Subject: Two-armed mobile robot for our lab catalogue

Hello,

We build small robot arms and sell them from a catalogue to universities, colleges and research labs. Many of them now ask for a complete wheeled dual-arm mobile manipulator, which drives to a bench, works with both hands and records what it sees and does. We expect to sell 150 a year.

It needs two seven-axis arms with five-finger hands, and a camera head that pans and tilts. With its head level it should stand 1,350 mm tall, so that it looks down on a bench. Aim for 80 kg. Each arm must reach 550 mm from its shoulder joint to the tool face and carry 5 kg there, hand included. The base, bumper included, must stay inside a 600 mm circle.

It works indoors. With its arms drawn in it drives at 1 m/s, and it must climb and hold on ramps of 1 in 12. On a level floor it must not tip with both arms stretched out and loaded. Students stand beside it, so we need an emergency stop to ISO 13850. If the power fails while an arm holds its load still, the tool face may sink by 25 mm at most.

Everything runs on 24 V from the battery that we stock: 210 × 140 × 125 mm plus a 16 mm plug, 7 kg. Our charging dock has two contacts, one 27 mm above the other, with their middle 122 mm above the floor. Our tools fit six M4 screws on a 49 mm circle, with a 20 mm pilot.

The list price should be near €45,000, so parts and labour must stay under €22,000. We are a machining and assembly shop with two fitters, and cannot spend more than €8,000 on any one tool.

Kind regards

---

**What can tip it over**

The hard case is a level floor with both arms stretched forward and 5 kg on each flange. I estimate 4.35 kg of arm beyond each shoulder pitch joint, centred about 345 mm ahead of the robot's axis. The loads hang 650 mm ahead. That is 10 × 0.65 + 8.7 × 0.345 = 9.5 kg m, or 93 N m. Spread over about 97 kg, it moves the centre of mass 98 mm forward.

So the support must reach well forward inside a 600 mm circle. I choose a round base of 505 mm with two driven wheels on its middle axis, which turns on the spot. Four mecanum wheels would add sideways travel, which nobody asks for, and two more motors that the €22,000 must carry. The drive wheels take the sides, so the castors go in front and behind. With only four, at the corners, the front edge of support would lie 126 mm ahead of the axle. A fifth castor straight ahead moves it to 184 mm, and a sixth closes the rear. With the castors trailing inward about 173 mm remain, so the centre of mass stays some 75 mm inside.

Weight belongs low down. The chassis plate is 20 mm steel, about 13 kg of it, and the battery stands on the axis, 17 mm above the floor.

**Keeping two wheels on the ground among six castors**

A rigid drive wheel would lose its grip wherever the castors bridge a hollow. Each hub motor therefore sits in a carrier that slides upright on two 12 mm rods, 18 mm down and 12 mm up. A trailing arm has fewer pieces, but braking would lift it or press it down.

Two springs of 1.6 mm wire, compressed from 87 to 37 mm at about 1.06 N/mm, give 53 N each. With the wheel's own 39 N, each tyre presses with about 145 N. Stiffer springs would grip better but lift the robot off its castors: the present ones already use 290 N × 0.173 m = 50 N m of the 71 N m that resist tipping.

At the foot of a 1 in 12 ramp the wheel drops about 9 mm and still presses with 126 N. Two tyres at a friction of 0.6 then hold 151 N. The laden robot needs 97 × 9.81 × sin 4.76° = 79 N, or 3.3 N m a wheel against 8 N m rated. The wheels' 7 N m spring brakes hold 170 N.

**A fixed column**

A lift would serve low shelves, but adds a guide, a drive and a moving harness to a robot whose height is given. I use a fixed aluminium extrusion, 80 × 60 mm, screwed to a 12 mm steel foot plate on four posts. Under 93 N m it bends by 93,000 × 814² / (2 × 70,000 × 0.98 million) = 0.4 mm at its top. A milled yoke there carries both arms on J1 axes that are level and swept 20° forward.

**Fourteen joints on this budget**

If nothing else cost anything, €22,000 would leave €1,570 a joint. So I buy strain wave gears, frameless motors and bearings, and turn the housings and shafts in the customer's own shop. One size for all joints would save drawings but put a 72 mm module in the wrist. I use three: 72 mm at J1 and J2, 60 mm at J3 and J4, 52 mm at J5 to J7.

With 5 kg at the tool face and the arm's own weight:

- J1 and J2: 5 × 9.81 × 0.61 + 13 = 43 N m at worst, against 60 rated.
- J3 and J4: 5 × 9.81 × 0.354 + 4 = 21 N m, against 30.
- J5 and J6: 5 × 9.81 × 0.144 + 0.6 = 7.7 N m, against 10.
- J7: 4.9 N m if the load hangs 100 mm off its axis, against 10.

These gears can be driven backwards, so every joint has a brake: a solenoid pin that drops between the teeth of a star on the motor shaft. The star sits on a slip clutch, which spares the gear if power fails in motion. In J1 to J4 it slips at 2 × 100 N × 12 mm × 0.29 = 0.7 N m, or 70 and 57 N m at the joint. The wrist has no length for that solenoid. There it lies flat in the housing wall, and a 40 N spring gives 0.28 N m, or 23 N m at the joint.

The stars of J1 to J4 have twelve teeth and turn at most 30° before they are caught; the wrist's small ones have six and turn at most 60°. On a straight arm J2, J4 and J6 then let the tool face down by 3 + 2.5 + 2 = 7.5 mm.

**Skins and links without expensive tools**

The six link shapes are needed 300 times a year each. Milling them from solid wastes most of the block, and die-casting tools would pass €8,000. I have them sand-cast in A356 round one core, with 3.5 mm walls, and machine only seats, band grooves and holes. Radial screws hold the modules under silicone bands.

The torso shells are 945 mm tall, which rules out an injection mould. They are vacuum-formed ABS, which needs draft and one-sided detail, so the screw blocks are bonded in. The drum is rotationally moulded HDPE with routed openings. Most small plastic pieces are laser-sintered PA12 and need no tool. Flat steel pieces are laser-cut.

**Hands and head**

Each hand has six bought screw actuators: one a finger, two for the thumb. Running at 125 N on a 6 mm crank, one gives 0.75 N m. A link bends the fingertip along with its knuckle, which costs force: a straight long finger presses with 0.75 / (0.082 + 0.73 × 0.044) = 6.6 N. The thumb's swing has the same 0.75 N m.

Two bus servos move the head. At most 0.8 kg lies 30 mm off the tilt axis, which takes 0.24 N m against 0.8 rated.

**Leads, stop circuit, assembly**

Power and CAN run from joint to joint through the hollow output shafts, in a conduit that stands still. Beyond it the leads are coiled like a clock spring and take the turn by bending. There are no hoses.

One stop button sits on the back and one on the front, 975 mm above the floor. Their bodies are only 28 mm deep, because the front shell leaves 34 mm ahead of the column. Their contacts lie in series and feed the two channels of a safety relay. Wheels and arms brake under power; 0.8 s later two contactors in series open and all brakes close.

The fitters build and test joint modules on the bench, then build the base round the chassis plate, add column, yoke and electronics, close the shells and build each arm outward to its hand. Head and battery come last. The deck slides up the column for service.

**Check against the brief**

- Height: met, 1,350 mm with the head level; nodding adds under 3 mm.
- Mass: missed. I estimate about 87 kg; the steel low in the base is the price of stability. Can the customer accept that?
- Reach: met, 610 mm against 550 mm.
- 5 kg at the tool face: met on rated torque. Out in the palm the wrist carries only about 3 kg.
- Base circle: met, 531 mm over the bumper against 600 mm.
- 1 m/s: met at 24 V, 1.08 m/s on new tyres and 1.04 m/s with 3 mm worn off. The motors are wound for 750°/s; at 700°/s new tyres would give 1.01 m/s, and a millimetre of wear would take it just below. The speed on a nearly empty battery has still to be worked out.
- Ramp: met by calculation.
- Tipping: missed. About 20 N m remain with the load held out. That would allow 0.2 m/s and 0.3 m/s² on level floors, but a push of 20 / 1.14 = 18 N at the shoulder topples it. A load may therefore be held out only at a standstill, with the wheel carriers locked by sprung clamps; then all 71 N m count, and it takes 71 / 1.14 = 62 N. The clamps on each carrier must hold 2 × 53 + 39 = 145 N; how they grip and what releases them is still to be worked out, and the robot must then be tested.
- Sinking: to be tested. With six teeth on every star the free turn would give 13 mm on a straight arm and at most 18 mm in a bent pose, but the clutches also slip as they catch the falling arm: without friction by 6 × 43 / (70 − 43) = 9.6 mm at J2 and 3.9 mm at J4 and J6, 26.5 mm in all. The twelve teeth in J1 to J4 leave 3 × 70 / 27 + 2.5 × 57 / 36 + 2 × 23 / 15.3 = 15 mm on a straight arm and at most 15 × 18 / 13 = 21 mm in any pose. They are 3 mm wide, with gaps of 6.6 mm for the 4 mm pins. Whether the pins catch there, and the clutches reach these torques, must be tested.
- ISO 13850: missed. A button on the back alone would be out of reach from the front, so there is one on each side, in series. But their red heads stand on white shells, and each still needs a yellow disc behind it. The stop itself must then be tested. The head goes limp at a stop, but its 0.24 N m press with only 0.24 / 0.05 = 5 N at the shell's edge.
- Battery and dock: met. The well is 211 × 141 mm, and the contacts lie 27 mm apart about a height of 122 mm.
- Tool face: missed. The six M4 threads on 49 mm and the 20 mm pilot are there, but the dowel for the hand stands 5 mm proud and keeps the customer's tools off. It must move into the hand adapter.
- A safe battery change: missed. It needs the robot on blocks. Blocks can slip, so a stand bolted to the base must replace them. It has to lift the robot by at least 141 + 4 = 145 mm, so that the battery on its hatch passes under the castors, to the front or back, since the drive wheels hang lower still; its feet and bolts, and the way onto it, are still to be worked out.
- Cost and tool limit: not costed. Own joint modules, sand castings, formed shells and sintered parts serve them. Parts, labour, the links' patterns and core boxes, the drum's mould, the forming tools and the column's die must be priced before release.
- 150 a year: not shown. Two fitters with some 220 days each have 440 / 150 = 2.9 days a robot; the assembly time must be worked out against that.
- Recording: missed. Cameras and encoders are in the model, but no data store; one must be added, and its size is still to be worked out.

The arm joints have no hard stops; the controller alone limits how far the leads wind. A fault there could tear them, so every joint needs a stop, and J1, J3, J5 and J7, which turn 178° or more each way, need one that trails.

Still missing from the model that follows:

- Before release: carrier clamps, stand, yellow discs behind the stop buttons, joint stops, data store, the dowel's move to the hand adapter.
- To be answered first: the question of mass.

design.py (build123d, millimetres) builds the pieces and their assembly, and ends with product, the parts list, where each made piece names the folder of its shop programs. Part 1 of 5:

FILE: design.py
"""Dual-arm mobile manipulator: round differential base, fixed torso, two seven-axis arms, five-finger hands, pan-tilt head."""

import math
from bisect import bisect
from collections import defaultdict
from dataclasses import dataclass
from functools import cache
from itertools import accumulate

from build123d import *


LEAD = 0.3  # lead-in chamfer of small seats
EDGE_BREAK = 0.3  # on cut edges that a hand meets
SLIP = 0.03  # play of a pilot, taken off the shaft
PRESS = 0.02  # interference of a pressed seat
BOND = 0.1  # glue line under trims
CLEAR = {2: 2.4, 2.5: 2.9, 3: 3.4, 4: 4.5, 5: 5.5, 6: 6.6, 8: 9, 10: 11}  # clearance holes
PITCH = {2: 0.4, 2.5: 0.45, 3: 0.5, 4: 0.7, 5: 0.8, 6: 1, 8: 1.25, 10: 1.5}
SUNK = 2.24  # ISO 10642 head over thread
CREASE = 28  # a skin that turns by more than this has an edge there
UP = (Align.CENTER, Align.CENTER, Align.MIN)
DOWN = (Align.CENTER, Align.CENTER, Align.MAX)
FLIP = Rot(180, 0, 0)

# Base, drawn in the robot's own frame
BASE, BASE_TOP, SKIRT, DRUM_WALL = 505, 280, 25, 4
DRUM_MOUTH = 460
DECK, DECK_THICK, DECK_GAP, DECK_THREAD = 491, 6, 2, 6
DECK_WINDOW, DECK_BOLTS = ((45, -66), (45, -48), (165, -48), (165, 84)), ((60, -62), (90, 95))  # the deck slides up the spine for service
DECK_HOLES = ((229, 69), (229, 52), (229, 34), (229, 18), (187, 0), (166, -77), (131, -176), (123, -159), (115, -144), (135, 190), (6, 238))
SLOT_FLOOR, SLOT_ROOF, SLOT_EDGE, SLOT_CENTRE, SLOT_BACK = 200, 240, 5, 325, 415  # the lidar slot's back wall is an arc that ends ahead of the mould's parting
NOTCH_TOP, NOTCH_FOOT, NOTCH_Z, NOTCH_BACK, NOTCH_FLARE = 118, 78, 161, 238, 30
EYE_Z, EYE, EYES, LENS = 171, 13, (-28, 2, 27), 10
LIDAR, LIDAR_Y, LIDAR_HEAD, LIDAR_WINDOW = 60, -182, 46, (64, 64, 7)
LIDAR_BOLTS = ((22, LIDAR_Y + 22), (-22, LIDAR_Y - 22))
BASE_CAMERA, BASE_CAMERA_BOLTS, HOLDER = (72, 11, 26), ((15, 0), (-15, 0)), 2
RANGER_Z, RANGER_ANGLES, RANGER_OVAL, RANGER_HOLE, RANGER = 259, (-150, -90, -30), (54, 27), 21, 16
RANGER_HORN, RANGER_DOTS = (0.8, 3), (5.5, 11)  # throat and mouth of the sound port; the two small holes beside it
STRIP_THICK, PEG, BARB = 1.6, 4, 0.35
LIGHT_Z, LIGHT_HIGH, LIGHT_START, LIGHT_END, LIGHT_PEGS = 176, 18, -76, 6, (-68, -34, 0)
LIGHT_PEG_Z, TAPE_Z, TAPE, TAPE_ARC, TAPE_LEAD = LIGHT_Z - 5.5, LIGHT_Z + 2.5, (8, 0.7), (-70, 4), -51
REAR_STRIP_Z, REAR_STRIP_START, REAR_STRIP_PEGS = 222, 20, (25, 55, 85)
BUMPER_HIGH, BUMPER_OUT, BUMPER_ARC, BUMPER_BOLTS, BUMPER_LEAD = 20, 13, 184, (-175, -148, -110, -70, -32, -5), -20
CHARGE_Z, CHARGE_PLATE, CHARGE_SCREWS = 122, (136, 80), ((-50, 35), (0, 35), (50, 35), (0, -35))
CHARGE_EYE = (8, 2)  # the round recess between the contacts, and the hole in it
CONTACT, CONTACT_Z, CONTACT_BOLTS, CONTACT_Y = (34, 9, 8), 13.5, 10, 255
TERMINAL, TERMINAL_LONG, TERMINAL_HOLE = 8, 12, 8.5  # a boss on each contact reaches through plate and drum, and takes its lug metal to metal
LUG_HOLE, LUG_B, LUG_T, LUG_L, LUG_TUBE, LUG_INNER, LUG_BARREL = 4.3, 8, 1.6, 18, 4.2, 2.6, 7  # M4 cable lug: the palm's hole, width and thickness; length; the tube's outside, bore and length
LOCK_WASHER, WIDE_WASHER = (4.1, 7.6, 0.9), (3.2, 9, 0.8)  # DIN 127 M4; ISO 7093 M3
FLOOR, FLOOR_THICK, FLOOR_SCREWS, FLOOR_ANGLES = 492, 8, 474, (62, 71, 90, 109, 118, 200, 250, 290, 340)
CHASSIS_Z, CHASSIS, CHASSIS_THICK, SHELF_Z, SHELF_THICK = 61, 440, 20, 150, 5
CHASSIS_WINDOW, CHASSIS_WINDOW_Y, WHEEL_BAY, WHEEL_SLOT = (170, 66, 25), -126, 176, 152  # the plate is lightened at the front, where the arms work
POST, POST_FLATS, POST_STUDS, POST_RELIEF = 22, 19, (0, CHASSIS_THICK + 14, 22), 3
POSTS = ((122, -35), (-122, -35), (122, 70), (-122, 70))
WHEEL, WHEEL_WIDTH, TRACK, AXLE, AXLE_FLAT, WHEEL_BRAKE = 165, 46, 380, 15, 5.5, 70
AXLE_END, AXLE_SEAT, AXLE_CLAMP, AXLE_BOLT, CLAMP_GAP = 140, 16, (38, 12, 12), 13, 0.5
WHEEL_LEAD = 27  # the lead leaves the brake's case this far above the axle, and clears the chassis at full droop
CASTORS = ((205, 38), (187, 90), (205, 142), (205, 218), (205, 270), (205, 322))  # radius and angle, as far out as the drum and the drive wheels let them swivel
CASTOR, CASTOR_WIDTH, CASTOR_TRAIL, CASTOR_WELL, WELL_CORNER, CASTOR_STEM = 50, 36, 12, 84, 2, 30
CARRIER, CARRIER_X, BRAKE_ROOM, BUMP, DROOP = (30, 130, 70), 150, WHEEL_BRAKE + 4, 12, 18
GUIDE, GUIDE_Y, GUIDE_HOLE, BALL_BUSH, BUSH_PITCH = 12, 50, 13, (21, 30), 36  # two LM12UU ball bushes on each rod
SPRING, SPRING_WIRE, SPRING_COILS, SPRING_FREE, STOP_SLEEVE = 20, 1.6, 10, 87, (13, 16)
FLOOR_Z = SKIRT - FLOOR_THICK
BATTERY, BATTERY_PAD = (210, 140, 125), 12
BATTERY_PLUG, BATTERY_SOCKET, BATTERY_PLUG_Y, BATTERY_PINS, SOCKET_BOLTS = (34, 14, 16), (42, 22, 26), 53, (6, 18), 56  # pins: diameter and pitch
HATCH, HATCH_BOLTS = (216, 176, 4), ((80, 79), (80, -79))
WHEEL_DRIVER, WHEEL_DRIVER_AT = (150, 97, 31), (0, -25)
NAVIGATOR, NAVIGATOR_AT = (120, 90, 38), (-70, 132)
POWER_BOARD, POWER_BOARD_AT, STANDOFF = (120, 90), (70, 132), 8
SAFETY_RELAY, SAFETY_RELAY_AT, CONTACTOR, CONTACTORS_AT = (114, 99, 23), (-68, 134), (40, 40, 58), ((16, 125), (64, 125), (112, 125))
SHELF_WAYS, CABLE_HOLE, HARNESS_Y, HARNESS_HOLE = ((118, 0), (-118, 0)), 24, 50, 50

# Torso. The shells part at y = 0. A row: height, half width; the front's depth, narrowing and fullness; the back's depth and half width between its creases.
TORSO_ROWS = ((250, 205, 130, 58, 4.6, 154, 163), (322, 178, 123, 52, 4.3, 143, 142), (384, 156, 117, 44, 4, 134, 123), (452, 136, 110, 35, 3.8, 124, 103),
              (570, 111, 100, 24, 3.5, 110, 68), (687, 97, 92, 17, 3.3, 102, 47), (827, 91, 88, 14, 3.2, 100, 47), (908, 96, 90, 18, 3.2, 102, 53),
              (995, 116, 96, 32, 3.4, 107, 61), (1057, 143, 101, 52, 3.7, 110, 76), (1112, 170, 103, 72, 4, 112, 90), (1150, 176, 102, 76, 4, 112, 97),
              (1195, 170, 99, 72, 4, 111, 100), (1245, 153, 93, 62, 4, 108, 98))
TORSO_FOOT, TORSO_TOP, SHELL_WALL, TRIM_MARGIN = 283, 1228, 3, 14
BACK_LEDGE, BACK_LEDGE_Z = 4, (1000, 1110)  # the back steps in under the shoulder blades, and swells out again above
FLANK_PLUG, FLANK_HOLE, FLANK_PLUG_AT = 20, 16, (76, 835)
CHEST_CENTRE = (20, 1076)  # (y, z) of the arc that slopes from the neck to the chest
SHOULDER_AT, SHOULDER_SWEEP, ARM_HOLE = (185, -4, 1143), 20, 88  # middle of the J1 seam
SHELL_SCREWS = (368, 571, 711, 765, 878, 973, 1066)
SHELL_BOSS, SHELL_BLOCK = 10, (11, 16, 8)  # block: screw to wall, width, depth
SHELL_FLOAT = (5, 4)  # screw holes in bulkhead and bosses. Blocks and bosses are bonded while screwed to a plate with the bulkhead's hole pattern
TRIM = ((77, 1153), (86, 1088), (69, 1035), (56, 980), (43, 880), (31, 770), (19, 770), (39, 980), (47, 1035), (58, 1088))
COLLAR_TRIM = ((60, 0), (58, -14), (8, -80), (-8, -80), (-58, -14), (-60, 0))
TRIM_THICK = 1.3
MICROPHONES, MICROPHONE_Z, POWER_Z, STOP_Z, PANEL_HOLE = (-52.5, -17.5, 17.5, 52.5), 1108, 1041, 802, 22.3
FRONT_STOP_Z, STOP_DEEP, STOP_LEAD = 975, 28, 21  # the front button's body ends ahead of the column, and its lead leaves sideways at that depth
PORT_WINDOW, PORT_Z, PORT_Y = (98, 63), 388, 116
PORTS = {"Ethernet": (24, 12, 16, 14), "HDMI": (24, -13, 18, 9), "USB": (-23, 11, 15, 7)}  # x, z, width, height
PORT_BOLTS = 28
FOOT_PLATE, FOOT_PLATE_Y, SPINE_FOOT = (284, 188, 12), 12, BASE_TOP - DECK_THICK
SPINE, SPINE_PORTS = (80, 60), ((30, -50), (-30, -50), (10, -10), (-10, -10))
YOKE_HIGH, YOKE_FLOOR, YOKE_WALL, YOKE_BORE, YOKE_WAY = 110, 18, 14, 36, 40
BULKHEAD_THICK, BULKHEAD_BOLTS = 4, ((28, 320), (28, 560), (28, 800), (28, 1040))
BULKHEAD_WAYS = ((62, 930), (85, 335), (62, STOP_Z))
COMPUTER, COMPUTER_AT = (90, 103, 35), (0, 640)
SWITCH, SWITCH_AT, CONVERTER, CONVERTER_AT = (64, 94, 24), (75, 440), (58, 74, 28), (-75, 440)
USB_HUB, USB_HUB_AT, SERVO_CONVERTER, SERVO_CONVERTER_AT = (40, 80, 18), (-66, 1010), (40, 74, 24), (66, 1010)
VOICE_UNIT, VOICE_Z, VOICE_BOLT = (122, 24, 40), 1098, (15, 1070)
NECK_PLATE_THICK, NECK_PLATE_BOLTS, NECK_HOLE = 4, ((35, 14), (56, 72)), 52

# Neck and head
HEAD, HEAD_Z, HEAD_CORNER, HEAD_EDGE, HEAD_WALL = (250, 98, 100), 1301, 44, 34, 2.5  # width, height, depth
HEAD_SCREWS = ((0, 42.5), (82, 42.5), (-82, 42.5), (118.5, 0), (-118.5, 0), (67, -42.5), (-67, -42.5))
CAMERA, CAMERA_BOLTS, CAMERA_Y = (90, 25, 25), 45, -24  # two M3 at the back
NECK, NECK_STUB, NECK_TOP = (78, 50), 46, 1258
NECK_WAY = (20, 11)  # behind the stub and ahead of the servo: a moulded USB-C plug, 12.4 x 6.5, passes both
TILT_Z = 1270
SERVO, SERVO_AXIS, HORN, HORN_HIGH, HORN_BOLTS = (21, 40, 39), 10, 20, 6, 14
SERVO_BOLTS = ((7, 16), (-7, 16), (7, 26), (-7, 26))
BRACKET, BRACKET_RISE, BRACKET_LEG, BRACKET_TONGUE, BRACKET_EARS = 3, 16, 11, 20, 54

# Joint modules. z = 0 is the seam between ring gear and fixed ring; the output looks up. Stations are depths below the seam.
SEAM = 0.25  # half the gap between two links
FLANGE = 3
STEM, STEM_BORE = 12, 9  # the hollow output shaft
CONDUIT, CONDUIT_ROOT, CONDUIT_WALL, CONDUIT_LANE = 7.4, 9.6, 0.8, 1.6  # it stands still inside the output shaft, with one way for power and one for signals
ENCODER_SEAT, ENCODER_FIT, ENCODER_HUB = 11, 0.02, 2  # the output's magnet ring is centred on this step and lies against its shoulder
STEM_PLAY, END_FLOAT = 0.01, 0.3
SHAFT, SHAFT_BORE, COLLAR = 20, 13, 22
SHAFT_BEARING, STEM_BEARING, BEARING_WIDTH = 27, 18, 4  # 6704 and 6701
BEARING_BOSS, BEARING_FIT = 30, 0.0105  # rings that turn with the motor sit on k5 or in N7, the others slide in H7 or on g6
RING_RELIEF, CAM_LIP = (16.5, 0.5), 1  # a shoulder touches a 6701's outer ring only
PRELOAD_WASHER = (23, 26.7, 1)  # bore, outside, working height
SEAL, SEAL_WIDTH = 25, 2.5
KEY, KEY_LENGTH, KEYWAY = 3, 8, 1.8  # DIN 6885
WAVE_KEY = 4
WINDING = 3
SPACER = 1.5
SHIELD = 0.5
ROW, ROW_SCREW, ROW_GAP = 5.5, (3, 8), 90  # from the seam to each row of radial screws; the place left out, where a link's neck would bar the driver, clocks the link
# At 1.8 kN a screw, a row holds 140, 120 and 65 N m by friction, against peaks of 120, 60 and 20; with no friction at all a screw takes 300 N at most
# At 3.8 kN a screw, a pitch joint's face holds 148, 90 and 51 N m by friction; its dowels clock the link. The two M2 in each flange hold only the encoder's shaft
FACE_DOWEL = (3, 10)
DOWEL_SEAT, DOWEL_HOLE, DOWEL_POSITION = 2.99, 3.1, 0.05  # a dowel is pressed into one flange on the bench, and has play in the pieces beside it, which their pilots centre
TIE_ANGLE, TIE_HOLE, TIE_FLUTE = 15, 2.7, 6
BOARD_ANGLE, BOARD, BOARD_BORE = 150, 1.6, 11
COVER, COVER_RIM, COVER_WALL, COVER_SEAT, COVER_WINDOW = 5.5, 2, 1.2, 1.5, 21
CAPACITOR_AT, CAPACITOR_HIGH, CAPACITOR_WINDOW = 20.9, 3.1, (9, 6)  # a drive board's bulk capacitor, EIA 7343-31, and the small cover's window over it
LEAD_ANGLE, LEAD_HOLE = 180, 3
PHASES, PHASE_WIRE, PHASE_HOLE = {"U": 220, "V": 180, "W": 127}, 1.6, 2  # in J1 to J4 each lead runs straight to its pad, at these angles
GUARD_BORE, GUARD_GAP, DUCT, DUCT_AT = 38.4, 2, 1.8, 20.9  # the guard stands between the brake star and the leads, and ends short of the board
# 24 W for 0.1 s draw the pin in with 0.9 N against its spring's 0.3 N; pulsed, 0.5 W hold it
SOLENOID, SOLENOID_LENGTH, SOLENOID_AT, SOLENOID_PIN, SOLENOID_STUD, SOLENOID_STROKE = 10, 8, 18.5, 4, 3, 2
SOLENOID_POLE, SOLENOID_POCKET = 1.5, 10.6
STAR, STAR_ROOT, STAR_THICK, STAR_TEETH, STAR_TOOTH = 37, 30, 1.5, 12, 3
CLUTCH, CLUTCH_FLANGE, FRICTION_WASHER = 26, 0.8, 0.5  # 100 N on two faces: the star slips at 0.7 N m, between a joint's rated and peak torque
# The wrist's links leave no length for that solenoid, so J5 to J7 have a flat brake: a frame solenoid lies in the chamber's wall, and throws its pin into the star's rim
FLAT_SOLENOID, FLAT_SOLENOID_AT, FLAT_SOLENOID_ANGLE, FLAT_SOLENOID_PLAY = (10, 8), 15.5, 60, 0.2  # width and height; radius of its face
EAR, EAR_THICK, EAR_BOLTS, EAR_THREAD = 6, 1.5, ((20, 8), (20, -8)), 5.5
PIP, PIP_HIGH, PIP_AT = 2.5, 1.5, 17.5
FLAT_STAR, FLAT_STAR_ROOT, FLAT_STAR_TEETH, FLAT_STAR_NOTCH, FLAT_STAR_RISE = 30, 26.4, 6, 10, 3.2  # rise: over the chamber's floor
FLAT_SPRING, CLUTCH_SEAT, CLUTCH_NECK, CLUTCH_COLLAR = 1.2, 21.4, 23.2, 2.5  # 40 N on two faces: this star slips at 0.28 N m
FLAT_RING = (24, 28)  # bore and outside of the motor's magnet ring
FLAT_GUARD_BORE, FLAT_DUCT, FLAT_DUCT_AT = 31.2, 6, 16.4
WINDING_END, WINDING_END_PITCH, WINDING_PADS = 0.9, 1, 2.3  # three ends pass one hole, and fan out to their pads
BAND, BAND_THICK, BAND_GROOVE, BAND_STRETCH = 7, 2.5, 1, 2  # bands are drawn as cut, before they are stretched into their grooves


@dataclass(frozen=True)
class Size:
    """One of the three joint sizes."""
    name: str
    tube: float  # outside of the link
    module: float  # outside of the reducer
    gear: float  # pitch circle of the ring gear
    face: float  # output face above the seam
    reducer: float  # end of the reducer
    stator: float
    air_gap: float
    stack: float
    tie_circle: float
    tie_screw: int
    cup: float  # rear housing and board
    chamber: float
    leads: float  # radius at which the motor leads pass the rear housing
    flat_brake: bool
    frame: int
    ratio: int
    motor_torque: float
    torque: int
    row_pitch: int  # degrees between the radial screws, which carry the torque between reducer and link
    face_screws: tuple  # angles of the screws on a pitch joint's output face, each between two radial screws
    face_dowels: tuple  # and of its dowels
    flange_angle: float  # of the two screws that hold the output shaft
    hub_turn: float  # of that face in the next link's hub, where two screws flank the cable way

    rim = property(lambda s: s.module - 1.5)
    bolts = property(lambda s: s.module - 7.5)
    groove = property(lambda s: s.tube - 2 * BAND_GROOVE)
    cam = property(lambda s: s.face - FLANGE - 1.5)  # top of the wave generator, above the seam
    nose = property(lambda s: s.cam - CAM_LIP)  # top of the motor shaft
    front_bearing = property(lambda s: s.reducer + 3.5)
    stack_start = property(lambda s: s.front_bearing + BEARING_WIDTH + 1)
    stack_end = property(lambda s: s.stack_start + s.stack)
    rear_bearing = property(lambda s: s.stack_end + SPACER + BEARING_WIDTH)
    plate = property(lambda s: s.stack_end + WINDING + 1)
    housing_end = property(lambda s: s.plate + 1.5)
    floor = property(lambda s: s.plate + 3)
    tie_seat = property(lambda s: s.housing_end + 3)
    star = property(lambda s: s.floor + (FLAT_STAR_RISE if s.flat_brake else SOLENOID_LENGTH + 0.5))
    encoder = property(lambda s: s.star + STAR_THICK + FRICTION_WASHER + CLUTCH_FLANGE)
    tail = property(lambda s: s.encoder if s.flat_brake else s.encoder + ENCODER_HUB)
    stem_end = property(lambda s: s.tail + 0.5 + ENCODER_HUB)
    board = property(lambda s: s.stem_end + 2)
    board_circle = property(lambda s: (s.cup + s.chamber) / 2)


LARGE = Size("Large", 82, 72, 51, 13, 15, 56, 38, 20, 65, 45, 58, 44, 20.3, False, 20, 100, 0.8, 60, 30, (45, 75, 135, 165, 225, 255, 315, 345), (105, 285), 15, -15)
MEDIUM = Size("Medium", 70, 60, 43, 12, 12, 46, 32, 18, 54, 40, 58, 44, 20.3, False, 17, 80, 0.5, 30, 30, (15, 75, 135, 195, 255, 315), (165, 345), 45, -15)
SMALL = Size("Small", 62, 52, 35, 11, 11, 40, 29, 12, 46, 35, 50, 38, 17, True, 14, 80, 0.17, 10, 45, (22.5, 112.5, 202.5, 292.5), (157.5,), 67.5, 22.5)
JOINTS = (LARGE, LARGE, MEDIUM, MEDIUM, SMALL, SMALL, SMALL)
JOINT_BOARDS = ("Large", "Large", "Large", "Large", "Small", "Small", "Tool")  # the last has a fused outlet for the tool socket

# Arm links. A row is a slanted section: its point on the cap side (y, z), the point opposite, its half width, its fullness on each side.
LINKS = (140.5, 100, 146, 110, 125, 85, 118)  # foot to the J1 seam, then from seam to axis to seam
TOOL_FACE = 144 - LINKS[6]
PITCH_SEAM = {LARGE: 28, MEDIUM: 22, SMALL: 17}  # from the arm's middle plane to a pitch joint's seam
CAST_WALL, CAST_STOCK, CORE_PRINT, HUB_PRINT, TAIL_GAP = 3.5, 2, 25, 12, 0.5
CAP_ROOM, CAP, CAP_LIP, WEB_BORE, CABLE_WAY = 13.5, 1.5, 4.5, 22, 3.2
CAP_RING, CAP_GROOVE, CAP_RING_Z = 1.5, (2, 1.2), -2  # the O-ring that holds a cap is squeezed by a fifth
SINK = 0.2  # screw heads lie this far under the bands
SHOULDER_ROWS = ((41, -3, -41, -3, 41, 2, 2), (41, 15, -41, 15, 41, 2, 2), (34, 28, -43, 31, 32.5, 2, 2), (21, 39, -49, 54, 28.5, 2, 2.3),
                 (10, 48, -57, 86, 34, 2, 2.9), (6, 54, -59, 116, 39, 2, 3.2), (7, 58, -50, 138, 41, 2, 2.6), (10, 59, -27, 141, 41, 2, 2.2),
                 (14, 59, -5, 141, 41, 2, 2), (31, 59, 31, 141, 41, 2, 2))
ELBOW_ROWS = ((35, -3, -35, -3, 35, 2, 2), (35, 14, -35, 14, 35, 2, 2), (29, 30, -39, 32, 30, 2, 2), (16, 49, -49, 60, 24.5, 2, 2.3),
              (6, 63, -57, 92, 32, 2, 3.1), (2, 70, -59, 122, 35, 2, 3.45), (3, 74, -52, 143, 35, 2, 3), (6, 75, -28, 145, 35, 2, 2.2),
              (10, 75, -6, 145, 35, 2, 2), (25, 75, 25, 145, 35, 2, 2))
WRIST_ROWS = ((31, -3, -31, -3, 31, 2, 2), (31, 13, -31, 13, 31, 2, 2), (25, 25, -34, 27, 27, 2, 2), (14, 36, -41, 47, 24, 2, 2.3),
              (4, 45, -46, 72, 28, 2, 3.1), (0, 50, -47, 95, 31, 2, 3.7), (1, 53, -42, 114, 31, 2, 2.7), (4, 54, -24, 116, 31, 2, 2.2),
              (7, 54, -6, 116, 31, 2, 2), (20, 54, 20, 116, 31, 2, 2))
UPPER_ARM_ROWS = ((53, 8, 29, 8, 37, 3, 3.4), (54, 42, 29, 42, 30, 2.8, 3), (53, 50, 23, 47, 29, 2.6, 2.7), (51, 62, 4, 53, 28, 2.3, 2.3),
                  (47, 76, -22, 64, 32, 2.2, 2.3), (43, 92, -34, 79, 35, 2.1, 2.2), (37, 114, -35, 106, 35, 2, 2), (35, 131, -35, 129, 35, 2, 2),
                  (35, 149, -35, 149, 35, 2, 2))
FOREARM_ROWS = ((46, 7, 23, 7, 31, 3, 3.4), (47, 36, 23, 36, 26, 2.8, 3), (46, 44, 17, 41, 25, 2.6, 2.7), (44, 55, 1, 47, 24, 2.3, 2.2),
                (41, 67, -19, 58, 28, 2.2, 2.1), (37, 82, -30, 72, 30.5, 2.1, 2.2), (33, 98, -31, 94, 31, 2, 2), (31, 111, -31, 110, 31, 2, 2),
                (31, 128, -31, 128, 31, 2, 2))
HAND_LINK_ROWS = ((40, 6, 18, 6, 27, 3, 3.4), (41, 32, 18, 32, 23, 2.8, 3), (40, 40, 13, 37, 22, 2.6, 2.7), (39, 50, -2, 44, 22, 2.3, 2.3),
                  (37, 61, -21, 53, 28, 2.2, 2.2), (34, 74, -30, 65, 30.5, 2.1, 2.1), (32, 91, -31, 87, 31, 2, 2), (31, 104, -31, 103, 31, 2, 2),
                  (31, 121, -31, 121, 31, 2, 2))
SHOULDER, ELBOW, WRIST = (SHOULDER_ROWS, LARGE, LINKS[1]), (ELBOW_ROWS, MEDIUM, LINKS[3]), (WRIST_ROWS, SMALL, LINKS[5])
UPPER_ARM, FOREARM, HAND_LINK = (UPPER_ARM_ROWS, LARGE, MEDIUM, LINKS[2]), (FOREARM_ROWS, MEDIUM, SMALL, LINKS[4]), (HAND_LINK_ROWS, SMALL, SMALL, LINKS[6])
ARM_FOOT, ARM_FOOT_THICK, ARM_BOLTS, ARM_PILOT, ARM_PILOT_HIGH = 107, 8, 95, 78, 2
ARM_DOWEL = (0, ARM_BOLTS / 2)
CONTROLLER, CONTROLLER_SEAT, CONTROLLER_BOLTS, CONTROLLER_LEDGE, CONTROLLER_BORE = 70, 14, 63, 6, 56
TOOL, TOOL_BOLTS, TOOL_PILOT, TOOL_ROOM, TOOL_SOCKET, TOOL_THREAD = 58, 49, 20, 40, 18, 10  # tool face: six M4 on a 49 circle
TOOL_DOWEL = 270  # its angle on that circle

# Hands: z runs along the fingers, y out of the back, and the right thumb lies at +x. Mechanism
ADAPTER, ADAPTER_NECK, ADAPTER_FLANGE, SPIGOT, SPIGOT_LONG = 25, 40, 5, 33, 14
PALM_ROWS = ((0, 44, 40, 19), (11, 58, 38, 17), (26, 72, 37, 15), (60, 82, 34, 13), (100, 86, 27, 9), (130, 85, 20, 6))  # z, width, thickness, corner
KNUCKLE_Z, KNUCKLE, FINGER_PITCH, FINGER, FINGER_THICK, PLAY = 118, 9, 20, 16, 15, 0.25
PROXIMAL, DISTALS, PAD, PAD_LONG, PAD_PEG = 38, {"Long": 44, "Middle": 40, "Short": 33}, 13, 14, 6
FINGERS = (("index", 1.5, "Middle"), ("middle", 0.5, "Long"), ("ring", -0.5, "Middle"), ("little", -1.5, "Short"))
PIN, KNURL, PIN_BORE, PIN_SINTERED, FLEX, CRANK = 2, 2.08, 2.1, 2.3, 85, 6  # sintered holes come out small: those that fit or run are drilled to size
ANCHOR, TENDON, FINGER_LINK = (-3.9, -3.5), (3.7, -3.5), 1.5  # (y, z) of the coupling link's pins, from the knuckle and from the middle joint
ACTUATOR, ACTUATOR_NOSE, ROD = (12, 11, 32), 13, 3
ACTUATOR_PIVOT = (CRANK, -42)  # (y, z) from the knuckle: the case swings on a pin in line with its rod
BACK_Y, BACK_Z, BACK_SCREWS = 8.7, (8, 106), ((-22, 20), (14, 14), (-32, 57), (32, 57))
HAND_BOARD, HAND_BOARD_Z, HAND_LEAD_Z = (42, 8, 20), 50, 16
THUMB_AXIS, THUMB_HUB, THUMB_KNUCKLE, THUMB_LEAN = (31, -9, 28), 20, (51, 41), 40

# Standard screws: head diameter, head height, key
CAP_HEADS = {2: (3.8, 2, 1.5), 2.5: (4.5, 2.5, 2), 3: (5.5, 3, 2.5), 4: (7, 4, 3), 5: (8.5, 5, 4), 6: (10, 6, 5), 8: (13, 8, 6), 10: (16, 10, 8)}
SUNK_KEYS = {2: 1.3, 3: 2, 5: 3, 8: 5, 10: 6}
BUTTON_HEADS = {3: 5.7, 6: 10.5}
PAN_HEADS = {2.9: (5.5, 2.4)}

ARM_POSE = {-1: (34, 62, 17, 47, -2, 35, -32), 1: (-27, -59, -37, -48, 44, -46, 10)}
ARM_RANGE = (178, 130, 178, 135, 178, 128, 360)
HAND_CLOCK = 60  # the hand is bolted on one hole away from the tool socket
FINGER_POSE, THUMB_POSE, THUMB_SWING = {-1: 11, 1: 7}, 14, 3
# Plugs: on a joint's board, on an arm's controller, and on the power board
PLUG_IN, PLUG_OUT, PLUG_X, PLUG_HIGH, ARM_WIRE = 18, -9, 2, 1.4, 1.8
TOOL_PLUG_X, TOOL_WIRE = -0.6, 1.2
CONTROLLER_PLUGS = {"supply": (0, -13), "run": (-12, -14.6), "network": (0, 13), "joints": (0, 14)}
POWER_PLUGS = {"battery": (-44, -25), "charger": (-44, 24), "left arm": (4, -36), "right arm": (20, -36), "wheels": (38, -36), "navigator": (-14, 37),
               "converter": (2, 37), "lamps": (18, 37), "stop": (38, 37), "contactors": (4, 8), "safety relay": (-36, 37), "head": (50, 24),
               "left arm run": (-9, -36), "right arm run": (-21, -36), "wheels run": (-32, -36), "navigator reset": (-22, -27)}
MAIN_PITCH = 10  # Mini-Fit Sr, 50 A a pole: battery and contactors

# Cable ways. Each cable between base and torso keeps its own lane (x, y) through foot plate and yoke.
LANES = {"left arm": (14, 42), "right arm": (-14, 42), "left network": (14, 58), "right network": (-14, 58), "stop": (0, 41), "converter": (-6, 66), "base network": (-16, 55),
         "power button": (-8, 50.5), "left arm run": (16, 50), "right arm run": (-18, 47), "head": (6, 66)}
RISER_Y = 206
BEND = 3.3  # least bend radius, in diameters
HAND_WIRE = 1.2
BRAKE_PAD, FLAT_BRAKE_PAD, BRAKE_DUCT, SERVICE_LOOP = (17.5, 10), (13.5, 16.5), 30, 15
ARM_COIL, TOOL_COIL, COIL_START = (9.6, 14.5, 20, 835), (6.4, 10, 16, 1375), 112  # straight run, inner and outer radius, and degrees of each joint's spiral at mid travel
NECK_WAYS = {LARGE: (-43, 58), MEDIUM: (-44, 66), SMALL: (-34, 50)}  # (y, z) in the neck of each barrel link

READY, REACH, HOLD, POUR = (-5, 78, 93, 111, -44, -26, -7), (43, 77, 60, 36, -89, -30, 63), (25, 66, 52, 72, -86, -17, 62), (72, 43, 11, 102, -12, -54, -45)

# Materials
ALUMINIUM, HARD_ALUMINIUM, SHEET, CAST = "aluminium 6061-T6", "aluminium 7075-T6", "aluminium 5052-H32", "aluminium A356"
STEEL, NYLON = "mild steel S235", "PA12"


# ---------------------------------------------------------------- sketches and sculpted skins


def outline(points, plane=Plane.XZ):
    """A closed polygon as a sketch; on XZ it is the half section (radius, z) of a turned piece."""
    with BuildSketch(plane) as sketch:
        with BuildLine():
            Polyline(*points, close=True)
        make_face()
    return sketch.sketch


def ring_section(bore, outside, z0, z1):
    return outline([(bore / 2, z0), (outside / 2, z0), (outside / 2, z1), (bore / 2, z1)])


def broken(corners):
    """A half section from corners (radius, z) or (radius, z, chamfer)."""
    points = []
    for before, corner, after in zip([corners[-1], *corners], corners, [*corners[1:], corners[0]]):
        if len(corner) == 2:
            points.append(corner)
            continue
        for other in (before, after):
            way = (Vector(*other[:2]) - Vector(*corner[:2])).normalized() * corner[2]
            points.append((corner[0] + way.X, corner[1] + way.Y))
    return points


def polar(radius, angle):
    return radius * math.cos(math.radians(angle)), radius * math.sin(math.radians(angle))


def bolt_circle(diameter, count, start=0):
    return [polar(diameter / 2, start + k * 360 / count) for k in range(count)]


def both_sides(points):
    return [(side * x, *rest) for x, *rest in points for side in (1, -1)]


def radial(diameter, z, count, start=0):
    """Places round a tube, each with its z axis pointing outward."""
    return [Rot(0, 0, start + k * 360 / count) * Pos(diameter / 2, 0, z) * Rot(0, 90, 0) for k in range(count)]


def even(rows, count, sizes):
    """Rows at even steps of their first few sizes, on fair curves along the given rows that never overshoot."""
    steps = [math.dist(a[:sizes], b[:sizes]) for a, b in zip(rows, rows[1:])]
    rates = [[(v - u) / h for u, v in zip(a, b)] for a, b, h in zip(rows, rows[1:], steps)]
    slopes = [rates[0], *([2 * p * q / (p + q) if p * q > 0 else 0 for p, q in zip(a, b)] for a, b in zip(rates, rates[1:])), rates[-1]]
    run, out = [0, *accumulate(steps)], []
    for i in range(count):
        s = i * run[-1] / (count - 1)
        k = min(bisect(run, s), len(steps)) - 1
        t, h = (s - run[k]) / steps[k], steps[k]
        out.append([(1 + 2 * t) * (1 - t) ** 2 * a + t * (1 - t) ** 2 * h * p + t * t * (3 - 2 * t) * b + t * t * (t - 1) * h * q
                    for a, b, p, q in zip(rows[k], rows[k + 1], slopes[k], slopes[k + 1])])
    return [out[0], *([(a + 2 * b + c) / 4 for a, b, c in zip(*three)] for three in zip(out, out[1:], out[2:])), out[-1]]


def oval(turn, fullness):
    """A point of the unit superellipse: fullness 2 is a circle, 6 nearly a square."""
    c, s = polar(1, turn)
    reach = (abs(c) ** fullness + abs(s) ** fullness) ** (-1 / fullness)
    return c * reach, s * reach


def inset(grid, wall, closed):
    """A grid of surface points (rows upward, each clockwise) moved inward, square to the surface; its first and last rows stay in their planes."""
    out = []
    for i, row in enumerate(grid):
        below, above, n = grid[max(i - 1, 0)], grid[min(i + 1, len(grid) - 1)], len(row)
        flat = (row[n // 3] - row[0]).cross(row[2 * n // 3] - row[0]).normalized()
        out.append([])
        for j, point in enumerate(row):
            across, mitre = row[(j + 1) % n] - row[j - 1] if closed else row[min(j + 1, n - 1)] - row[max(j - 1, 0)], 1
            if not closed and 0 < j < n - 1 and (point - row[j - 1]).get_angle(row[j + 1] - point) > CREASE:
                across = (point - row[j - 1]).normalized() + (row[j + 1] - point).normalized()
                mitre = 2 / across.length
            normal = across.cross(above[j] - below[j]).normalized()
            way = normal - flat * normal.dot(flat) if i in (0, len(grid) - 1) else normal
            if not closed and j in (0, n - 1):
                way = Vector(way.X, 0, way.Z)
            out[-1].append(point + way * (mitre * wall / way.dot(normal)))
    return out


# ---------------------------------------------------------------- base


def corner_holes(size, at=(0, 0), margin=5):
    return [(at[0] + i * (size[0] / 2 - margin), at[1] + j * (size[1] / 2 - margin)) for i, j in ((1, 1), (-1, -1), (1, -1), (-1, 1))]


def on_drum(angle, z, radius=BASE / 2):
    return radial(2 * radius, z, 1, angle)[0]


def on_charger(x, z, y=CONTACT_Y):
    return Pos(x, y, CHARGE_Z + z) * Rot(-90, 0, 0)


def lidar_slot(wall=0):
    with BuildPart() as slot:
        with BuildSketch(Plane.XZ) as section:
            with Locations((SLOT_BACK - wall, (SLOT_FLOOR + SLOT_ROOF) / 2)):
                Rectangle(BASE / 2, SLOT_ROOF - SLOT_FLOOR + 2 * wall, align=(Align.MIN, Align.CENTER))
            fillet(section.vertices().group_by(Axis.X)[0], 6 + wall)
        revolve(axis=Axis.Z)
    return Pos(0, SLOT_CENTRE) * slot.part


def camera_notch(wall=0):
    top, deep = SLOT_FLOOR + 15, 30
    spread = (NOTCH_TOP - NOTCH_FOOT) / 2 * (top - NOTCH_Z) / (SLOT_FLOOR - NOTCH_Z)
    with BuildPart() as notch:
        feet = {out: NOTCH_FOOT / 2 + out * math.tan(math.radians(NOTCH_FLARE)) for out in (0, deep)}
        loft([outline([(x, NOTCH_Z), (x + spread, top), (-x - spread, top), (-x, NOTCH_Z)], Plane.XZ.offset(NOTCH_BACK + out)) for out, x in feet.items()], ruled=True)
        fillet(notch.edges(), 3)
        if wall:
            offset(amount=wall)
    return notch.part


def drum_body(wall=0):
    with BuildPart() as drum:
        with Locations((0, 0, SKIRT + wall)):
            Cylinder(BASE / 2 - wall, BASE_TOP - SKIRT - 2 * wall, align=UP, rotation=(0, 0, 45))
        fillet(drum.edges().filter_by(GeomType.CIRCLE), 6 - wall)
        add(lidar_slot(wall), mode=Mode.SUBTRACT)
        fillet(drum.edges(Select.NEW), 2 if wall else SLOT_EDGE)
        add(camera_notch(wall), mode=Mode.SUBTRACT)
        fillet(drum.edges(Select.NEW), 1.8)
    return drum.part


def drum_holes():
    """Each is a diameter and the place of its mouth."""
    return ([(RANGER_HOLE, on_drum(a, RANGER_Z)) for a in RANGER_ANGLES] + [(EYE, Pos(x, -NOTCH_BACK, EYE_Z) * Rot(90, 0, 0)) for x in EYES]
            + [(PEG, on_drum(turn, z)) for pegs, z in ((LIGHT_PEGS, LIGHT_PEG_Z), (REAR_STRIP_PEGS, REAR_STRIP_Z)) for a in pegs for turn in (a, 180 - a)]
            + [(PEG, place) for place in tape_leads()] + [(CLEAR[4], on_drum(a, SKIRT + BUMPER_HIGH / 2)) for a in (*BUMPER_BOLTS, BUMPER_LEAD)]
            + [(4, place) for place in on_drum_back(CHARGE_SCREWS)] + [(CLEAR[3], place) for place in on_drum_back(contact_bolts())] + [(5, place) for place in floor_screw_places()]
            + [(TERMINAL_HOLE, place) for place in on_drum_back(contact_spots())])


def tape_leads():
    return [on_drum(a, TAPE_Z) for a in (TAPE_LEAD, 180 - TAPE_LEAD)]


def on_drum_back(spots, out=0.0):
    return [on_charger(x, z, math.sqrt(BASE ** 2 / 4 - x * x) + out) for x, z in spots]


def floor_screw_places(z=SKIRT):
    return [Pos(*polar(FLOOR_SCREWS / 2, a), z) * FLIP for a in FLOOR_ANGLES]


def contact_spots():
    return [(0, CONTACT_Z), (0, -CONTACT_Z)]


def contact_bolts():
    return both_sides([(CONTACT_BOLTS, z) for _, z in contact_spots()])


def lug_place(pole):
    """On the end of the upper (1) or lower (-1) contact's boss; the two lugs point away from each other."""
    return Plane((0, CONTACT_Y - TERMINAL_LONG, CHARGE_Z + pole * CONTACT_Z), (pole, 0, 0), (0, -1, 0)).location


def make_drum():
    with BuildPart() as drum:
        add(drum_body())
        add(drum_body(DRUM_WALL), mode=Mode.SUBTRACT)
        with Locations((0, 0, BASE_TOP)):
            Hole(DECK / 2 + DECK_GAP, DECK_THICK + 1)
        with Locations((0, 0, SKIRT)):
            Hole(DRUM_MOUTH / 2, DRUM_WALL + 1)
            with Locations(*[polar(*castor) for castor in rim_castors()]):
                Hole(CASTOR_WELL / 2, DRUM_WALL + 1)
        with BuildSketch(Plane.XY.offset(SLOT_FLOOR - DRUM_WALL - 1)):  # routed from above, so also through the slot's roof
            with Locations((0, LIDAR_Y)):
                RectangleRounded(*LIDAR_WINDOW)
        extrude(amount=BASE_TOP - SLOT_FLOOR, mode=Mode.SUBTRACT)
        tap([(d, at * Pos(0, 0, 2), DRUM_WALL + 3.5) for d, at in drum_holes()])
    return drum.part


def arc_strip(z, start, end, thick=STRIP_THICK, high=LIGHT_HIGH):
    with BuildPart() as strip:
        revolve(ring_section(BASE + BOND, BASE + 2 * thick, z - high / 2, z + high / 2).rotate(Axis.Z, start), Axis.Z, end - start)
    return strip.part


def snap_peg(hole, grip, bore=0.0):
    """A split peg that goes down through a hole, and whose barbs catch behind the wall."""
    r = hole / 2
    with BuildPart() as peg:
        revolve(outline([(bore / 2, 0), (r, 0), (r, -grip), (r + BARB, -grip), (r - BARB, -grip - 2.5), (bore / 2, -grip - 2.5)]), Axis.Z)
        with Locations(*[Pos(0, 0, -0.8) * Rot(0, 0, turn) for turn in ((15, 75, 135) if bore else [0])]):
            Box(1.4, 2 * hole, grip + 3, align=DOWN, mode=Mode.SUBTRACT)
    return peg.part


def strip_pegs(angles, z):
    peg = snap_peg(PEG, DRUM_WALL + 0.6)
    return [on_drum(a, z, BASE / 2 + 0.5) * peg for a in angles]


def make_light_strip(side):
    low, high = LIGHT_Z - LIGHT_HIGH / 2, LIGHT_Z + LIGHT_HIGH / 2
    with BuildPart() as strip:
        add(arc_strip(LIGHT_Z, LIGHT_START, LIGHT_END, high=2 * LIGHT_HIGH))
        with BuildSketch(Plane.XZ) as front:  # its end is slanted like the notch, with round corners
            add(outline([(66, low), (BASE, low), (BASE, high), (77, high)], Plane.XY))
            fillet(front.vertices(), 3)
        extrude(amount=BASE, both=True, mode=Mode.INTERSECT)
        add(arc_strip(TAPE_Z, TAPE_ARC[0] - 0.5, TAPE_ARC[1] + 0.5, TAPE[1] + 0.05, TAPE[0] + 1), mode=Mode.SUBTRACT)
        add(strip_pegs(LIGHT_PEGS, LIGHT_PEG_Z))
        if side < 0:
            mirror(about=Plane.YZ, mode=Mode.REPLACE)
    return strip.part


def make_rear_strip():
    """One of two like halves"""
    with BuildPart() as strip:
        add(arc_strip(REAR_STRIP_Z, REAR_STRIP_START, 89.99))
        add(strip_pegs(REAR_STRIP_PEGS, REAR_STRIP_Z))
    return strip.part


def make_ranger_oval():
    r, grip = RANGER_HOLE / 2, DRUM_WALL + 0.3
    with BuildPart() as insert:
        add(arc_strip(0, -10, 10, 1.5, 40))
        with BuildSketch(Plane.YZ):
            SlotOverall(*RANGER_OVAL)
        extrude(amount=BASE, mode=Mode.INTERSECT)
        add(turned([(0, 0.5), (r, 0.5), (r, -grip), (r + BARB, -grip), (r - BARB, -8.5), (0, -8.5)], on_drum(0, 0)))  # the drum's wall stretches over the barb
        with Locations(on_drum(0, 0)):
            Cylinder(RANGER / 2 + BOND, 9, align=DOWN, mode=Mode.SUBTRACT)
            Cone(RANGER_HORN[0] / 2, RANGER_HORN[1] / 2, STRIP_THICK, align=UP, mode=Mode.SUBTRACT)  # the horn stands on the sensor's sound port
            with Locations(*[(0, y) for y in RANGER_DOTS]):
                Cylinder(0.8, 3, align=UP, mode=Mode.SUBTRACT)
    return insert.part


def make_ranger():
    """A MEMS transducer, which sends and listens through one small port."""
    with BuildPart() as ranger:
        Cylinder(RANGER / 2, 12, align=DOWN)
        Hole(RANGER_HORN[0] / 2, 1)
    return ranger.part


def make_led_tape():
    return arc_strip(TAPE_Z, *TAPE_ARC, TAPE[1], TAPE[0])


def bumper_threads():
    return [(4, on_drum(a, SKIRT + BUMPER_HIGH / 2) * FLIP, 8) for a in BUMPER_BOLTS]


def make_bumper():
    with BuildPart() as bumper:
        with BuildSketch(Plane.XZ.rotated((0, 0, -90 - BUMPER_ARC / 2))) as section:
            with Locations((BASE / 2 + 0.02, SKIRT)):
                Rectangle(BUMPER_OUT, BUMPER_HIGH, align=Align.MIN)
            fillet(section.vertices().group_by(Axis.X)[-1], 9)
        revolve(axis=Axis.Z, revolution_arc=BUMPER_ARC)
        tap(bumper_threads())
    return bumper.part


def charge_screw_places():
    return on_drum_back(CHARGE_SCREWS, 1.6)


def make_charging_plate():
    face = Plane(on_charger(0, 0, 0))
    with BuildPart() as groove:
        with BuildSketch(face):
            RectangleRounded(CHARGE_PLATE[0] - 3, CHARGE_PLATE[1] - 3, 12.5)
            RectangleRounded(CHARGE_PLATE[0] - 9, CHARGE_PLATE[1] - 9, 9.5, mode=Mode.SUBTRACT)
        extrude(amount=BASE)
        Cylinder(BASE / 2 + 2, BASE, mode=Mode.SUBTRACT)
    with BuildPart() as plate:
        add(arc_strip(CHARGE_Z, 70, 110, 3.2, 100))
        with BuildSketch(face):
            RectangleRounded(*CHARGE_PLATE, 14)
        extrude(amount=BASE, mode=Mode.INTERSECT)
        add(groove.part, mode=Mode.SUBTRACT)
        with BuildSketch(face.offset(CONTACT_Y)):
            with GridLocations(1, 2 * CONTACT_Z, 1, 2):
                SlotOverall(CONTACT[0] + 0.5, CONTACT[1] + 0.5)
        extrude(amount=5, mode=Mode.SUBTRACT)
        with Locations(*[on_charger(*p) for p in contact_bolts()]):
            Hole(CLEAR[3] / 2, 6)
        with Locations(*[on_charger(*p) for p in contact_spots()]):
            Hole(TERMINAL_HOLE / 2, 6)
        with Locations(on_charger(0, 0)):
            Cylinder(CHARGE_EYE[0] / 2, 5, align=UP, mode=Mode.SUBTRACT)
            Hole(CHARGE_EYE[1] / 2, 6)
        with Locations(*charge_screw_places()):
            Hole(CLEAR[3] / 2, 4)
            Cylinder(3.2, 5, align=UP, mode=Mode.SUBTRACT)
    return plate.part


def contact_threads():
    """Two that hold it to the drum and carry no current, and the terminal's."""
    return [(3, Pos(x, 0) * FLIP, 6) for x in (CONTACT_BOLTS, -CONTACT_BOLTS)] + [(4, Pos(0, 0, -TERMINAL_LONG) * FLIP, 9)]


def make_charging_contact():
    with BuildPart() as contact:
        with BuildSketch():
            SlotOverall(*CONTACT[:2])
        extrude(amount=CONTACT[2])
        Cylinder(TERMINAL / 2, TERMINAL_LONG, align=DOWN)
        tap(contact_threads())
    return contact.part

def make_cable_lug():
    end = LUG_L - LUG_B / 2
    with BuildPart() as lug:
        with BuildSketch():
            Circle(LUG_B / 2)
            with Locations((LUG_B / 4, 0)):
                Rectangle(LUG_B / 2 + 0.2, LUG_B)
            Circle(LUG_HOLE / 2, mode=Mode.SUBTRACT)
        extrude(amount=LUG_T)
        with BuildSketch(Plane.YZ.offset(LUG_B / 2)):  # the flat palm opens into the tube
            with Locations((0, LUG_T / 2)):
                RectangleRounded(LUG_B, LUG_T, 0.2 * LUG_T)
        with BuildSketch(Plane.YZ.offset(end - LUG_BARREL)):
            with Locations((0, LUG_TUBE / 2)):
                RectangleRounded(LUG_TUBE, LUG_TUBE, LUG_TUBE / 2 - 0.02)  # as good as round
        loft()
        with BuildSketch(Plane.YZ.offset(end - LUG_BARREL)):
            with Locations((0, LUG_TUBE / 2)):
                Circle(LUG_TUBE / 2)
        extrude(amount=LUG_BARREL)
        with BuildSketch(Plane.YZ.offset(end)):
            with Locations((0, LUG_TUBE / 2)):
                Circle(LUG_INNER / 2)
        extrude(amount=-LUG_BARREL, mode=Mode.SUBTRACT)
        with Locations((end - LUG_BARREL + 1.3, 0, LUG_TUBE)):
            Cylinder(0.8, LUG_TUBE, mode=Mode.SUBTRACT)  # to see that the wire is home
    return lug.part


def castor_spots():
    return [polar(*castor) for castor in CASTORS]


def rim_castors():
    """Those that swivel in a notch of the drum's lip and of the floor plate."""
    return [(radius, angle) for radius, angle in CASTORS if 2 * radius + CASTOR_WELL > DRUM_MOUTH]


def open_rims(face):
    """A plate's outline and its windows, but not its screw holes."""
    return [wire for wire in face.wires() if wire.length > math.pi * CABLE_HOLE]


def rim_edges(face):
    return [edge for wire in open_rims(face) for edge in wire.edges()]


def floor_plate_blank():
    with BuildPart() as plate:
        with BuildSketch() as flat:
            Circle(FLOOR / 2)
            RectangleRounded(BATTERY[0] + 1, BATTERY[1] + 1, 5, mode=Mode.SUBTRACT)
            with GridLocations(TRACK, 1, 2, 1):
                RectangleRounded(WHEEL_WIDTH + 10, WHEEL_SLOT, 8, mode=Mode.SUBTRACT)
            for radius, angle in CASTORS:
                with Locations(Rot(0, 0, angle) * Pos(radius, 0)):
                    Circle(CASTOR_WELL / 2, mode=Mode.SUBTRACT)
                    if (radius, angle) in rim_castors():
                        Rectangle(CASTOR_WELL, CASTOR_WELL, align=(Align.MIN, Align.CENTER), mode=Mode.SUBTRACT)
            flanks = flat.face().outer_wire().edges().filter_by(GeomType.LINE)
            fillet([flank.vertices().sort_by_distance((0, 0, 0))[-1] for flank in flanks], WELL_CORNER)
            for d, spots in ((5, both_sides(HATCH_BOLTS)), (CLEAR[6], guide_spots()), (CLEAR[4], [polar(FLOOR_SCREWS / 2, a) for a in FLOOR_ANGLES])):
                with Locations(*spots):
                    Circle(d / 2, mode=Mode.SUBTRACT)
        extrude(amount=FLOOR_THICK)
        sink_from_below(10, POSTS)
    return plate.part


def make_floor_plate():
    with BuildPart() as plate:
        add(floor_plate_blank())
        chamfer(rim_edges(plate.faces().sort_by(Axis.Z)[0]), EDGE_BREAK)  # the drum covers the upper edges
    return plate.part


def sink_from_below(d, spots):
    """Cuts countersunk holes into the plate being built."""
    head, shank = SUNK * d / 2, CLEAR[d] / 2
    hole = turned([(0, -1), (head + 1, -1), (shank, head - shank), (shank, 2 * d), (0, 2 * d)])
    add([Pos(*p) * hole for p in spots], mode=Mode.SUBTRACT)


def make_battery_hatch():
    with BuildPart() as hatch:
        with BuildSketch():
            RectangleRounded(*HATCH[:2], 20)
        extrude(amount=HATCH[2])
        sink_from_below(5, both_sides(HATCH_BOLTS))
    return hatch.part


def stop_unit_bolts():
    return ear_holes(SAFETY_RELAY, SAFETY_RELAY_AT) + [hole for at in CONTACTORS_AT for hole in ear_holes(CONTACTOR, at)]


def chassis_threads():
    return [(4, Pos(*p, CHASSIS_THICK), 10) for p in stop_unit_bolts()]


def make_chassis_plate():
    with BuildPart() as plate:
        with BuildSketch():
            Circle(CHASSIS / 2)
            RectangleRounded(BATTERY[0] + 1, BATTERY[1] + 1, 5, mode=Mode.SUBTRACT)
            with PolarLocations(CARRIER_X - CARRIER[0] / 2 - 1.5, 2):
                RectangleRounded(CHASSIS / 2, WHEEL_BAY, 10, align=(Align.MIN, Align.CENTER), mode=Mode.SUBTRACT)
            with Locations((0, CHASSIS_WINDOW_Y)):
                RectangleRounded(*CHASSIS_WINDOW, mode=Mode.SUBTRACT)
            for d, spots in ((CLEAR[10], POSTS), (10, castor_spots())):
                with Locations(*spots):
                    Circle(d / 2, mode=Mode.SUBTRACT)
        extrude(amount=CHASSIS_THICK)
        tap(chassis_threads())
    return plate.part


def guide_spots():
    return both_sides([(CARRIER_X, GUIDE_Y), (CARRIER_X, -GUIDE_Y)])


def shelf_unit_bolts():
    return [*LIDAR_BOLTS, *corner_holes(WHEEL_DRIVER, WHEEL_DRIVER_AT)[:2], *corner_holes(NAVIGATOR, NAVIGATOR_AT)[:2]]


def socket_bolts():
    return both_sides([(SOCKET_BOLTS / 2, BATTERY_PLUG_Y)])


def make_shelf():
    with BuildPart() as shelf:
        with BuildSketch():
            with Locations((0, 55)):
                RectangleRounded(2 * CARRIER_X + SPRING + 4, 280, 15)
            with Locations((0, LIDAR_Y - LIDAR / 2)):
                RectangleRounded(LIDAR + 16, 142, 6, align=(Align.CENTER, Align.MIN))
            Circle(DRUM_MOUTH / 2 - 3, mode=Mode.INTERSECT)
            with Locations((0, BATTERY_PLUG_Y)):
                RectangleRounded(BATTERY_SOCKET[0] + 1, BATTERY_SOCKET[1] + 1, 3, mode=Mode.SUBTRACT)
            for d, spots in ((CLEAR[10], POSTS), (CABLE_HOLE, SHELF_WAYS), (CLEAR[6], guide_spots()), (CLEAR[3], shelf_unit_bolts()), (3, corner_holes(POWER_BOARD, POWER_BOARD_AT) + socket_bolts())):
                with Locations(*spots):
                    Circle(d / 2, mode=Mode.SUBTRACT)
        extrude(amount=SHELF_THICK)
    return shelf.part


def make_grommet(hole, panel):
    r = hole / 2
    with BuildPart() as grommet:
        revolve(outline(broken([(r - 1, 1.5, 0.6), (r + 2.5, 1.5, 0.6), (r + 2.5, 0), (r - 1, 0)])), Axis.Z)
        add(snap_peg(hole, panel + 0.1, hole - 2))
    return grommet.part


def deck_blank():
    with BuildSketch() as window:
        add(outline(mirrored(list(DECK_WINDOW)), Plane.XY))
        fillet(window.vertices(), 6)
    with BuildPart() as deck:
        with BuildSketch():
            Circle(DECK / 2)
            add(window.sketch, mode=Mode.SUBTRACT)
            for d, spots in ((CLEAR[6], DECK_BOLTS), (DECK_THREAD, DECK_HOLES)):
                with Locations(*both_sides(spots)):
                    Circle(d / 2, mode=Mode.SUBTRACT)
        extrude(amount=DECK_THICK)
    return deck.part


def make_deck():
    with BuildPart() as deck:
        add(deck_blank())
        top = deck.faces().sort_by(Axis.Z)[-1]
        mouths = top.edges().filter_by(GeomType.CIRCLE).filter_by(lambda edge: math.isclose(edge.radius, DECK_THREAD / 2))
        chamfer([*rim_edges(top), *mouths], EDGE_BREAK)
    return deck.part


def post_levels():
    """Foot and length of the lower, middle and upper posts."""
    feet, heads = (SKIRT, CHASSIS_Z + CHASSIS_THICK, SHELF_Z + SHELF_THICK), (CHASSIS_Z, SHELF_Z, SPINE_FOOT - FOOT_PLATE[2])
    return [(foot, head - foot) for foot, head in zip(feet, heads)]


def post_threads(level):
    """The lower post is tapped from both ends; the others stand on a stud."""
    length = post_levels()[level][1]
    return [(10, Pos(0, 0, length), POST_STUDS[-1] + 2)] if level else [(10, end, length / 2) for end in (Pos(0, 0, length), FLIP)]


def post_section(level):
    length, stud = post_levels()[level][1], POST_STUDS[level]
    foot = [(5, 0), (5, -stud, 1), (0, -stud)] if level else [(0, 0)]
    return broken([(0, length), (POST / 2, length, 1.8), (POST / 2, 0, 1.8), *foot])


def make_post(level):
    with BuildPart() as post:
        revolve(outline(post_section(level)), Axis.Z)
        if level:
            revolve(ring_section(8, POST, -POST_RELIEF, 0), Axis.Z, mode=Mode.SUBTRACT)
        with BuildSketch():
            RegularPolygon(POST_FLATS / 2, 6, major_radius=False)
        extrude(amount=BASE_TOP, both=True, mode=Mode.INTERSECT)
        tap(post_threads(level))
    return post.part


def clamp_seat():
    """Half the length and the height of the step under the axle's clamp."""
    return AXLE_CLAMP[0] / 2 + 1, AXLE_FLAT - CLAMP_GAP


def carrier_levels():
    """The carrier's underside and top, from the axle. At full droop it lies on the floor plate."""
    foot = SKIRT + DROOP - WHEEL / 2
    return foot, foot + CARRIER[2]


def carrier_threads():
    return [(6, Pos(AXLE_END + AXLE_SEAT / 2 - CARRIER_X, y, clamp_seat()[1]), 14) for y in (AXLE_BOLT, -AXLE_BOLT)]


def make_wheel_carrier():
    """Its x runs outward along the axle, and its rods stand on y; both sides take the same carrier."""
    (half, step), (foot, _) = clamp_seat(), carrier_levels()
    with BuildPart() as carrier:
        with Locations((0, 0, foot)):
            Box(*CARRIER, align=UP)
        with Locations((AXLE_END + AXLE_SEAT - CARRIER_X, 0, foot)):
            Box(CARRIER[0], BRAKE_ROOM, CARRIER[2], align=(Align.MIN, Align.CENTER, Align.MIN), mode=Mode.SUBTRACT)
        with Locations((0, 0, step)):
            Box(CARRIER[0], 2 * half, CARRIER[2], align=UP, mode=Mode.SUBTRACT)
        with Locations(Rot(0, 90, 0)):
            Hole(AXLE / 2)
        with Locations(Pos(0, 0, foot) * FLIP):
            with GridLocations(1, 2 * GUIDE_Y, 1, 2):
                Hole(GUIDE_HOLE / 2)
                CounterSinkHole(BALL_BUSH[0] / 2, BALL_BUSH[0] / 2 + LEAD, BUSH_PITCH + BALL_BUSH[1], 90)
        tap(carrier_threads())
    return carrier.part


def make_axle_clamp():
    """Two screws draw it onto the axle's flat, between the flat's two shoulders."""
    with BuildPart() as clamp:
        Box(*AXLE_CLAMP, align=UP)
        with GridLocations(2 * AXLE_BOLT, 1, 2, 1):
            Hole(CLEAR[6] / 2)
    return clamp.part


def guide_threads():
    return [(6, end, 14) for end in (Pos(0, 0, SHELF_Z - SKIRT), FLIP)]


def make_guide_rod():
    with BuildPart() as rod:
        Cylinder(GUIDE / 2, SHELF_Z - SKIRT, align=UP)
        chamfer(rod.edges().filter_by(GeomType.CIRCLE), 0.5)
        tap(guide_threads())
    return rod.part


def make_ball_bush():
    with BuildPart() as bush:
        Cylinder((BALL_BUSH[0] - SLIP) / 2, BALL_BUSH[1], align=UP)
        chamfer(bush.edges().filter_by(GeomType.CIRCLE), 0.4)
        Hole(GUIDE / 2 + 0.02)
    return bush.part


def spring_length():
    return SHELF_Z - WHEEL / 2 - carrier_levels()[1]


def make_wheel_spring():
    with BuildPart() as spring:
        revolve(ring_section(SPRING - 2 * SPRING_WIRE, SPRING, 0, spring_length()), Axis.Z)
    return spring.part


def make_stop_sleeve():
    """It guides the spring, and meets the shelf before the coils close."""
    with BuildPart() as sleeve:
        revolve(ring_section(*STOP_SLEEVE, 0, spring_length() - BUMP), Axis.Z)
    return sleeve.part


def make_hub_stator():
    """Axle, spring brake and stator; z points outward from the wheel's middle."""
    end, brake = AXLE_END - TRACK / 2, -WHEEL_WIDTH / 2 - 0.5
    shoulder = end + AXLE_SEAT
    with BuildPart() as stator:
        revolve(outline(broken([(0, end), (AXLE / 2 - 0.01, end, 0.5), (AXLE / 2 - 0.01, shoulder), (10, shoulder), (10, shoulder + 2), (WHEEL_BRAKE / 2, shoulder + 2, 1), (WHEEL_BRAKE / 2, brake),
                                (10, brake), (10, -14), (52, -14), (52, 14), (10, 14), (10, 19), (0, 19)])), Axis.Z)
        with Locations((0, AXLE_FLAT, end + AXLE_SEAT / 2)):
            Box(AXLE, AXLE, AXLE_CLAMP[1] + 0.4, align=(Align.CENTER, Align.MIN, Align.CENTER), mode=Mode.SUBTRACT)
    return stator.part


def make_hub_wheel():
    half = WHEEL_WIDTH / 2
    with BuildPart() as wheel:
        Cylinder(WHEEL / 2, WHEEL_WIDTH, rotation=(0, 0, -90))
        fillet(wheel.edges().filter_by(GeomType.CIRCLE), 12)
        revolve(outline([(0, -half), (10.04, -half), (10.04, -14.2), (52.6, -14.2), (52.6, 14.2), (10.04, 14.2), (10.04, 19.2), (0, 19.2)]), Axis.Z, mode=Mode.SUBTRACT)
        for z in (-half, half - 2):
            revolve(ring_section(116, 122, z, z + 2), Axis.Z, mode=Mode.SUBTRACT)
    return wheel.part


def make_castor_stem():
    with BuildPart() as stem:
        revolve(outline([(0, CASTOR_STEM), (5, CASTOR_STEM), (5, 0), (8, 0), (8, -3), (4, -3), (4, -22), (5, -22), (5, -25), (0, -25)]), Axis.Z)
    return stem.part


def castor_axle():
    return Pos(CASTOR_TRAIL, 0, CASTOR / 2 - CHASSIS_Z) * Rot(90, 0, 0)
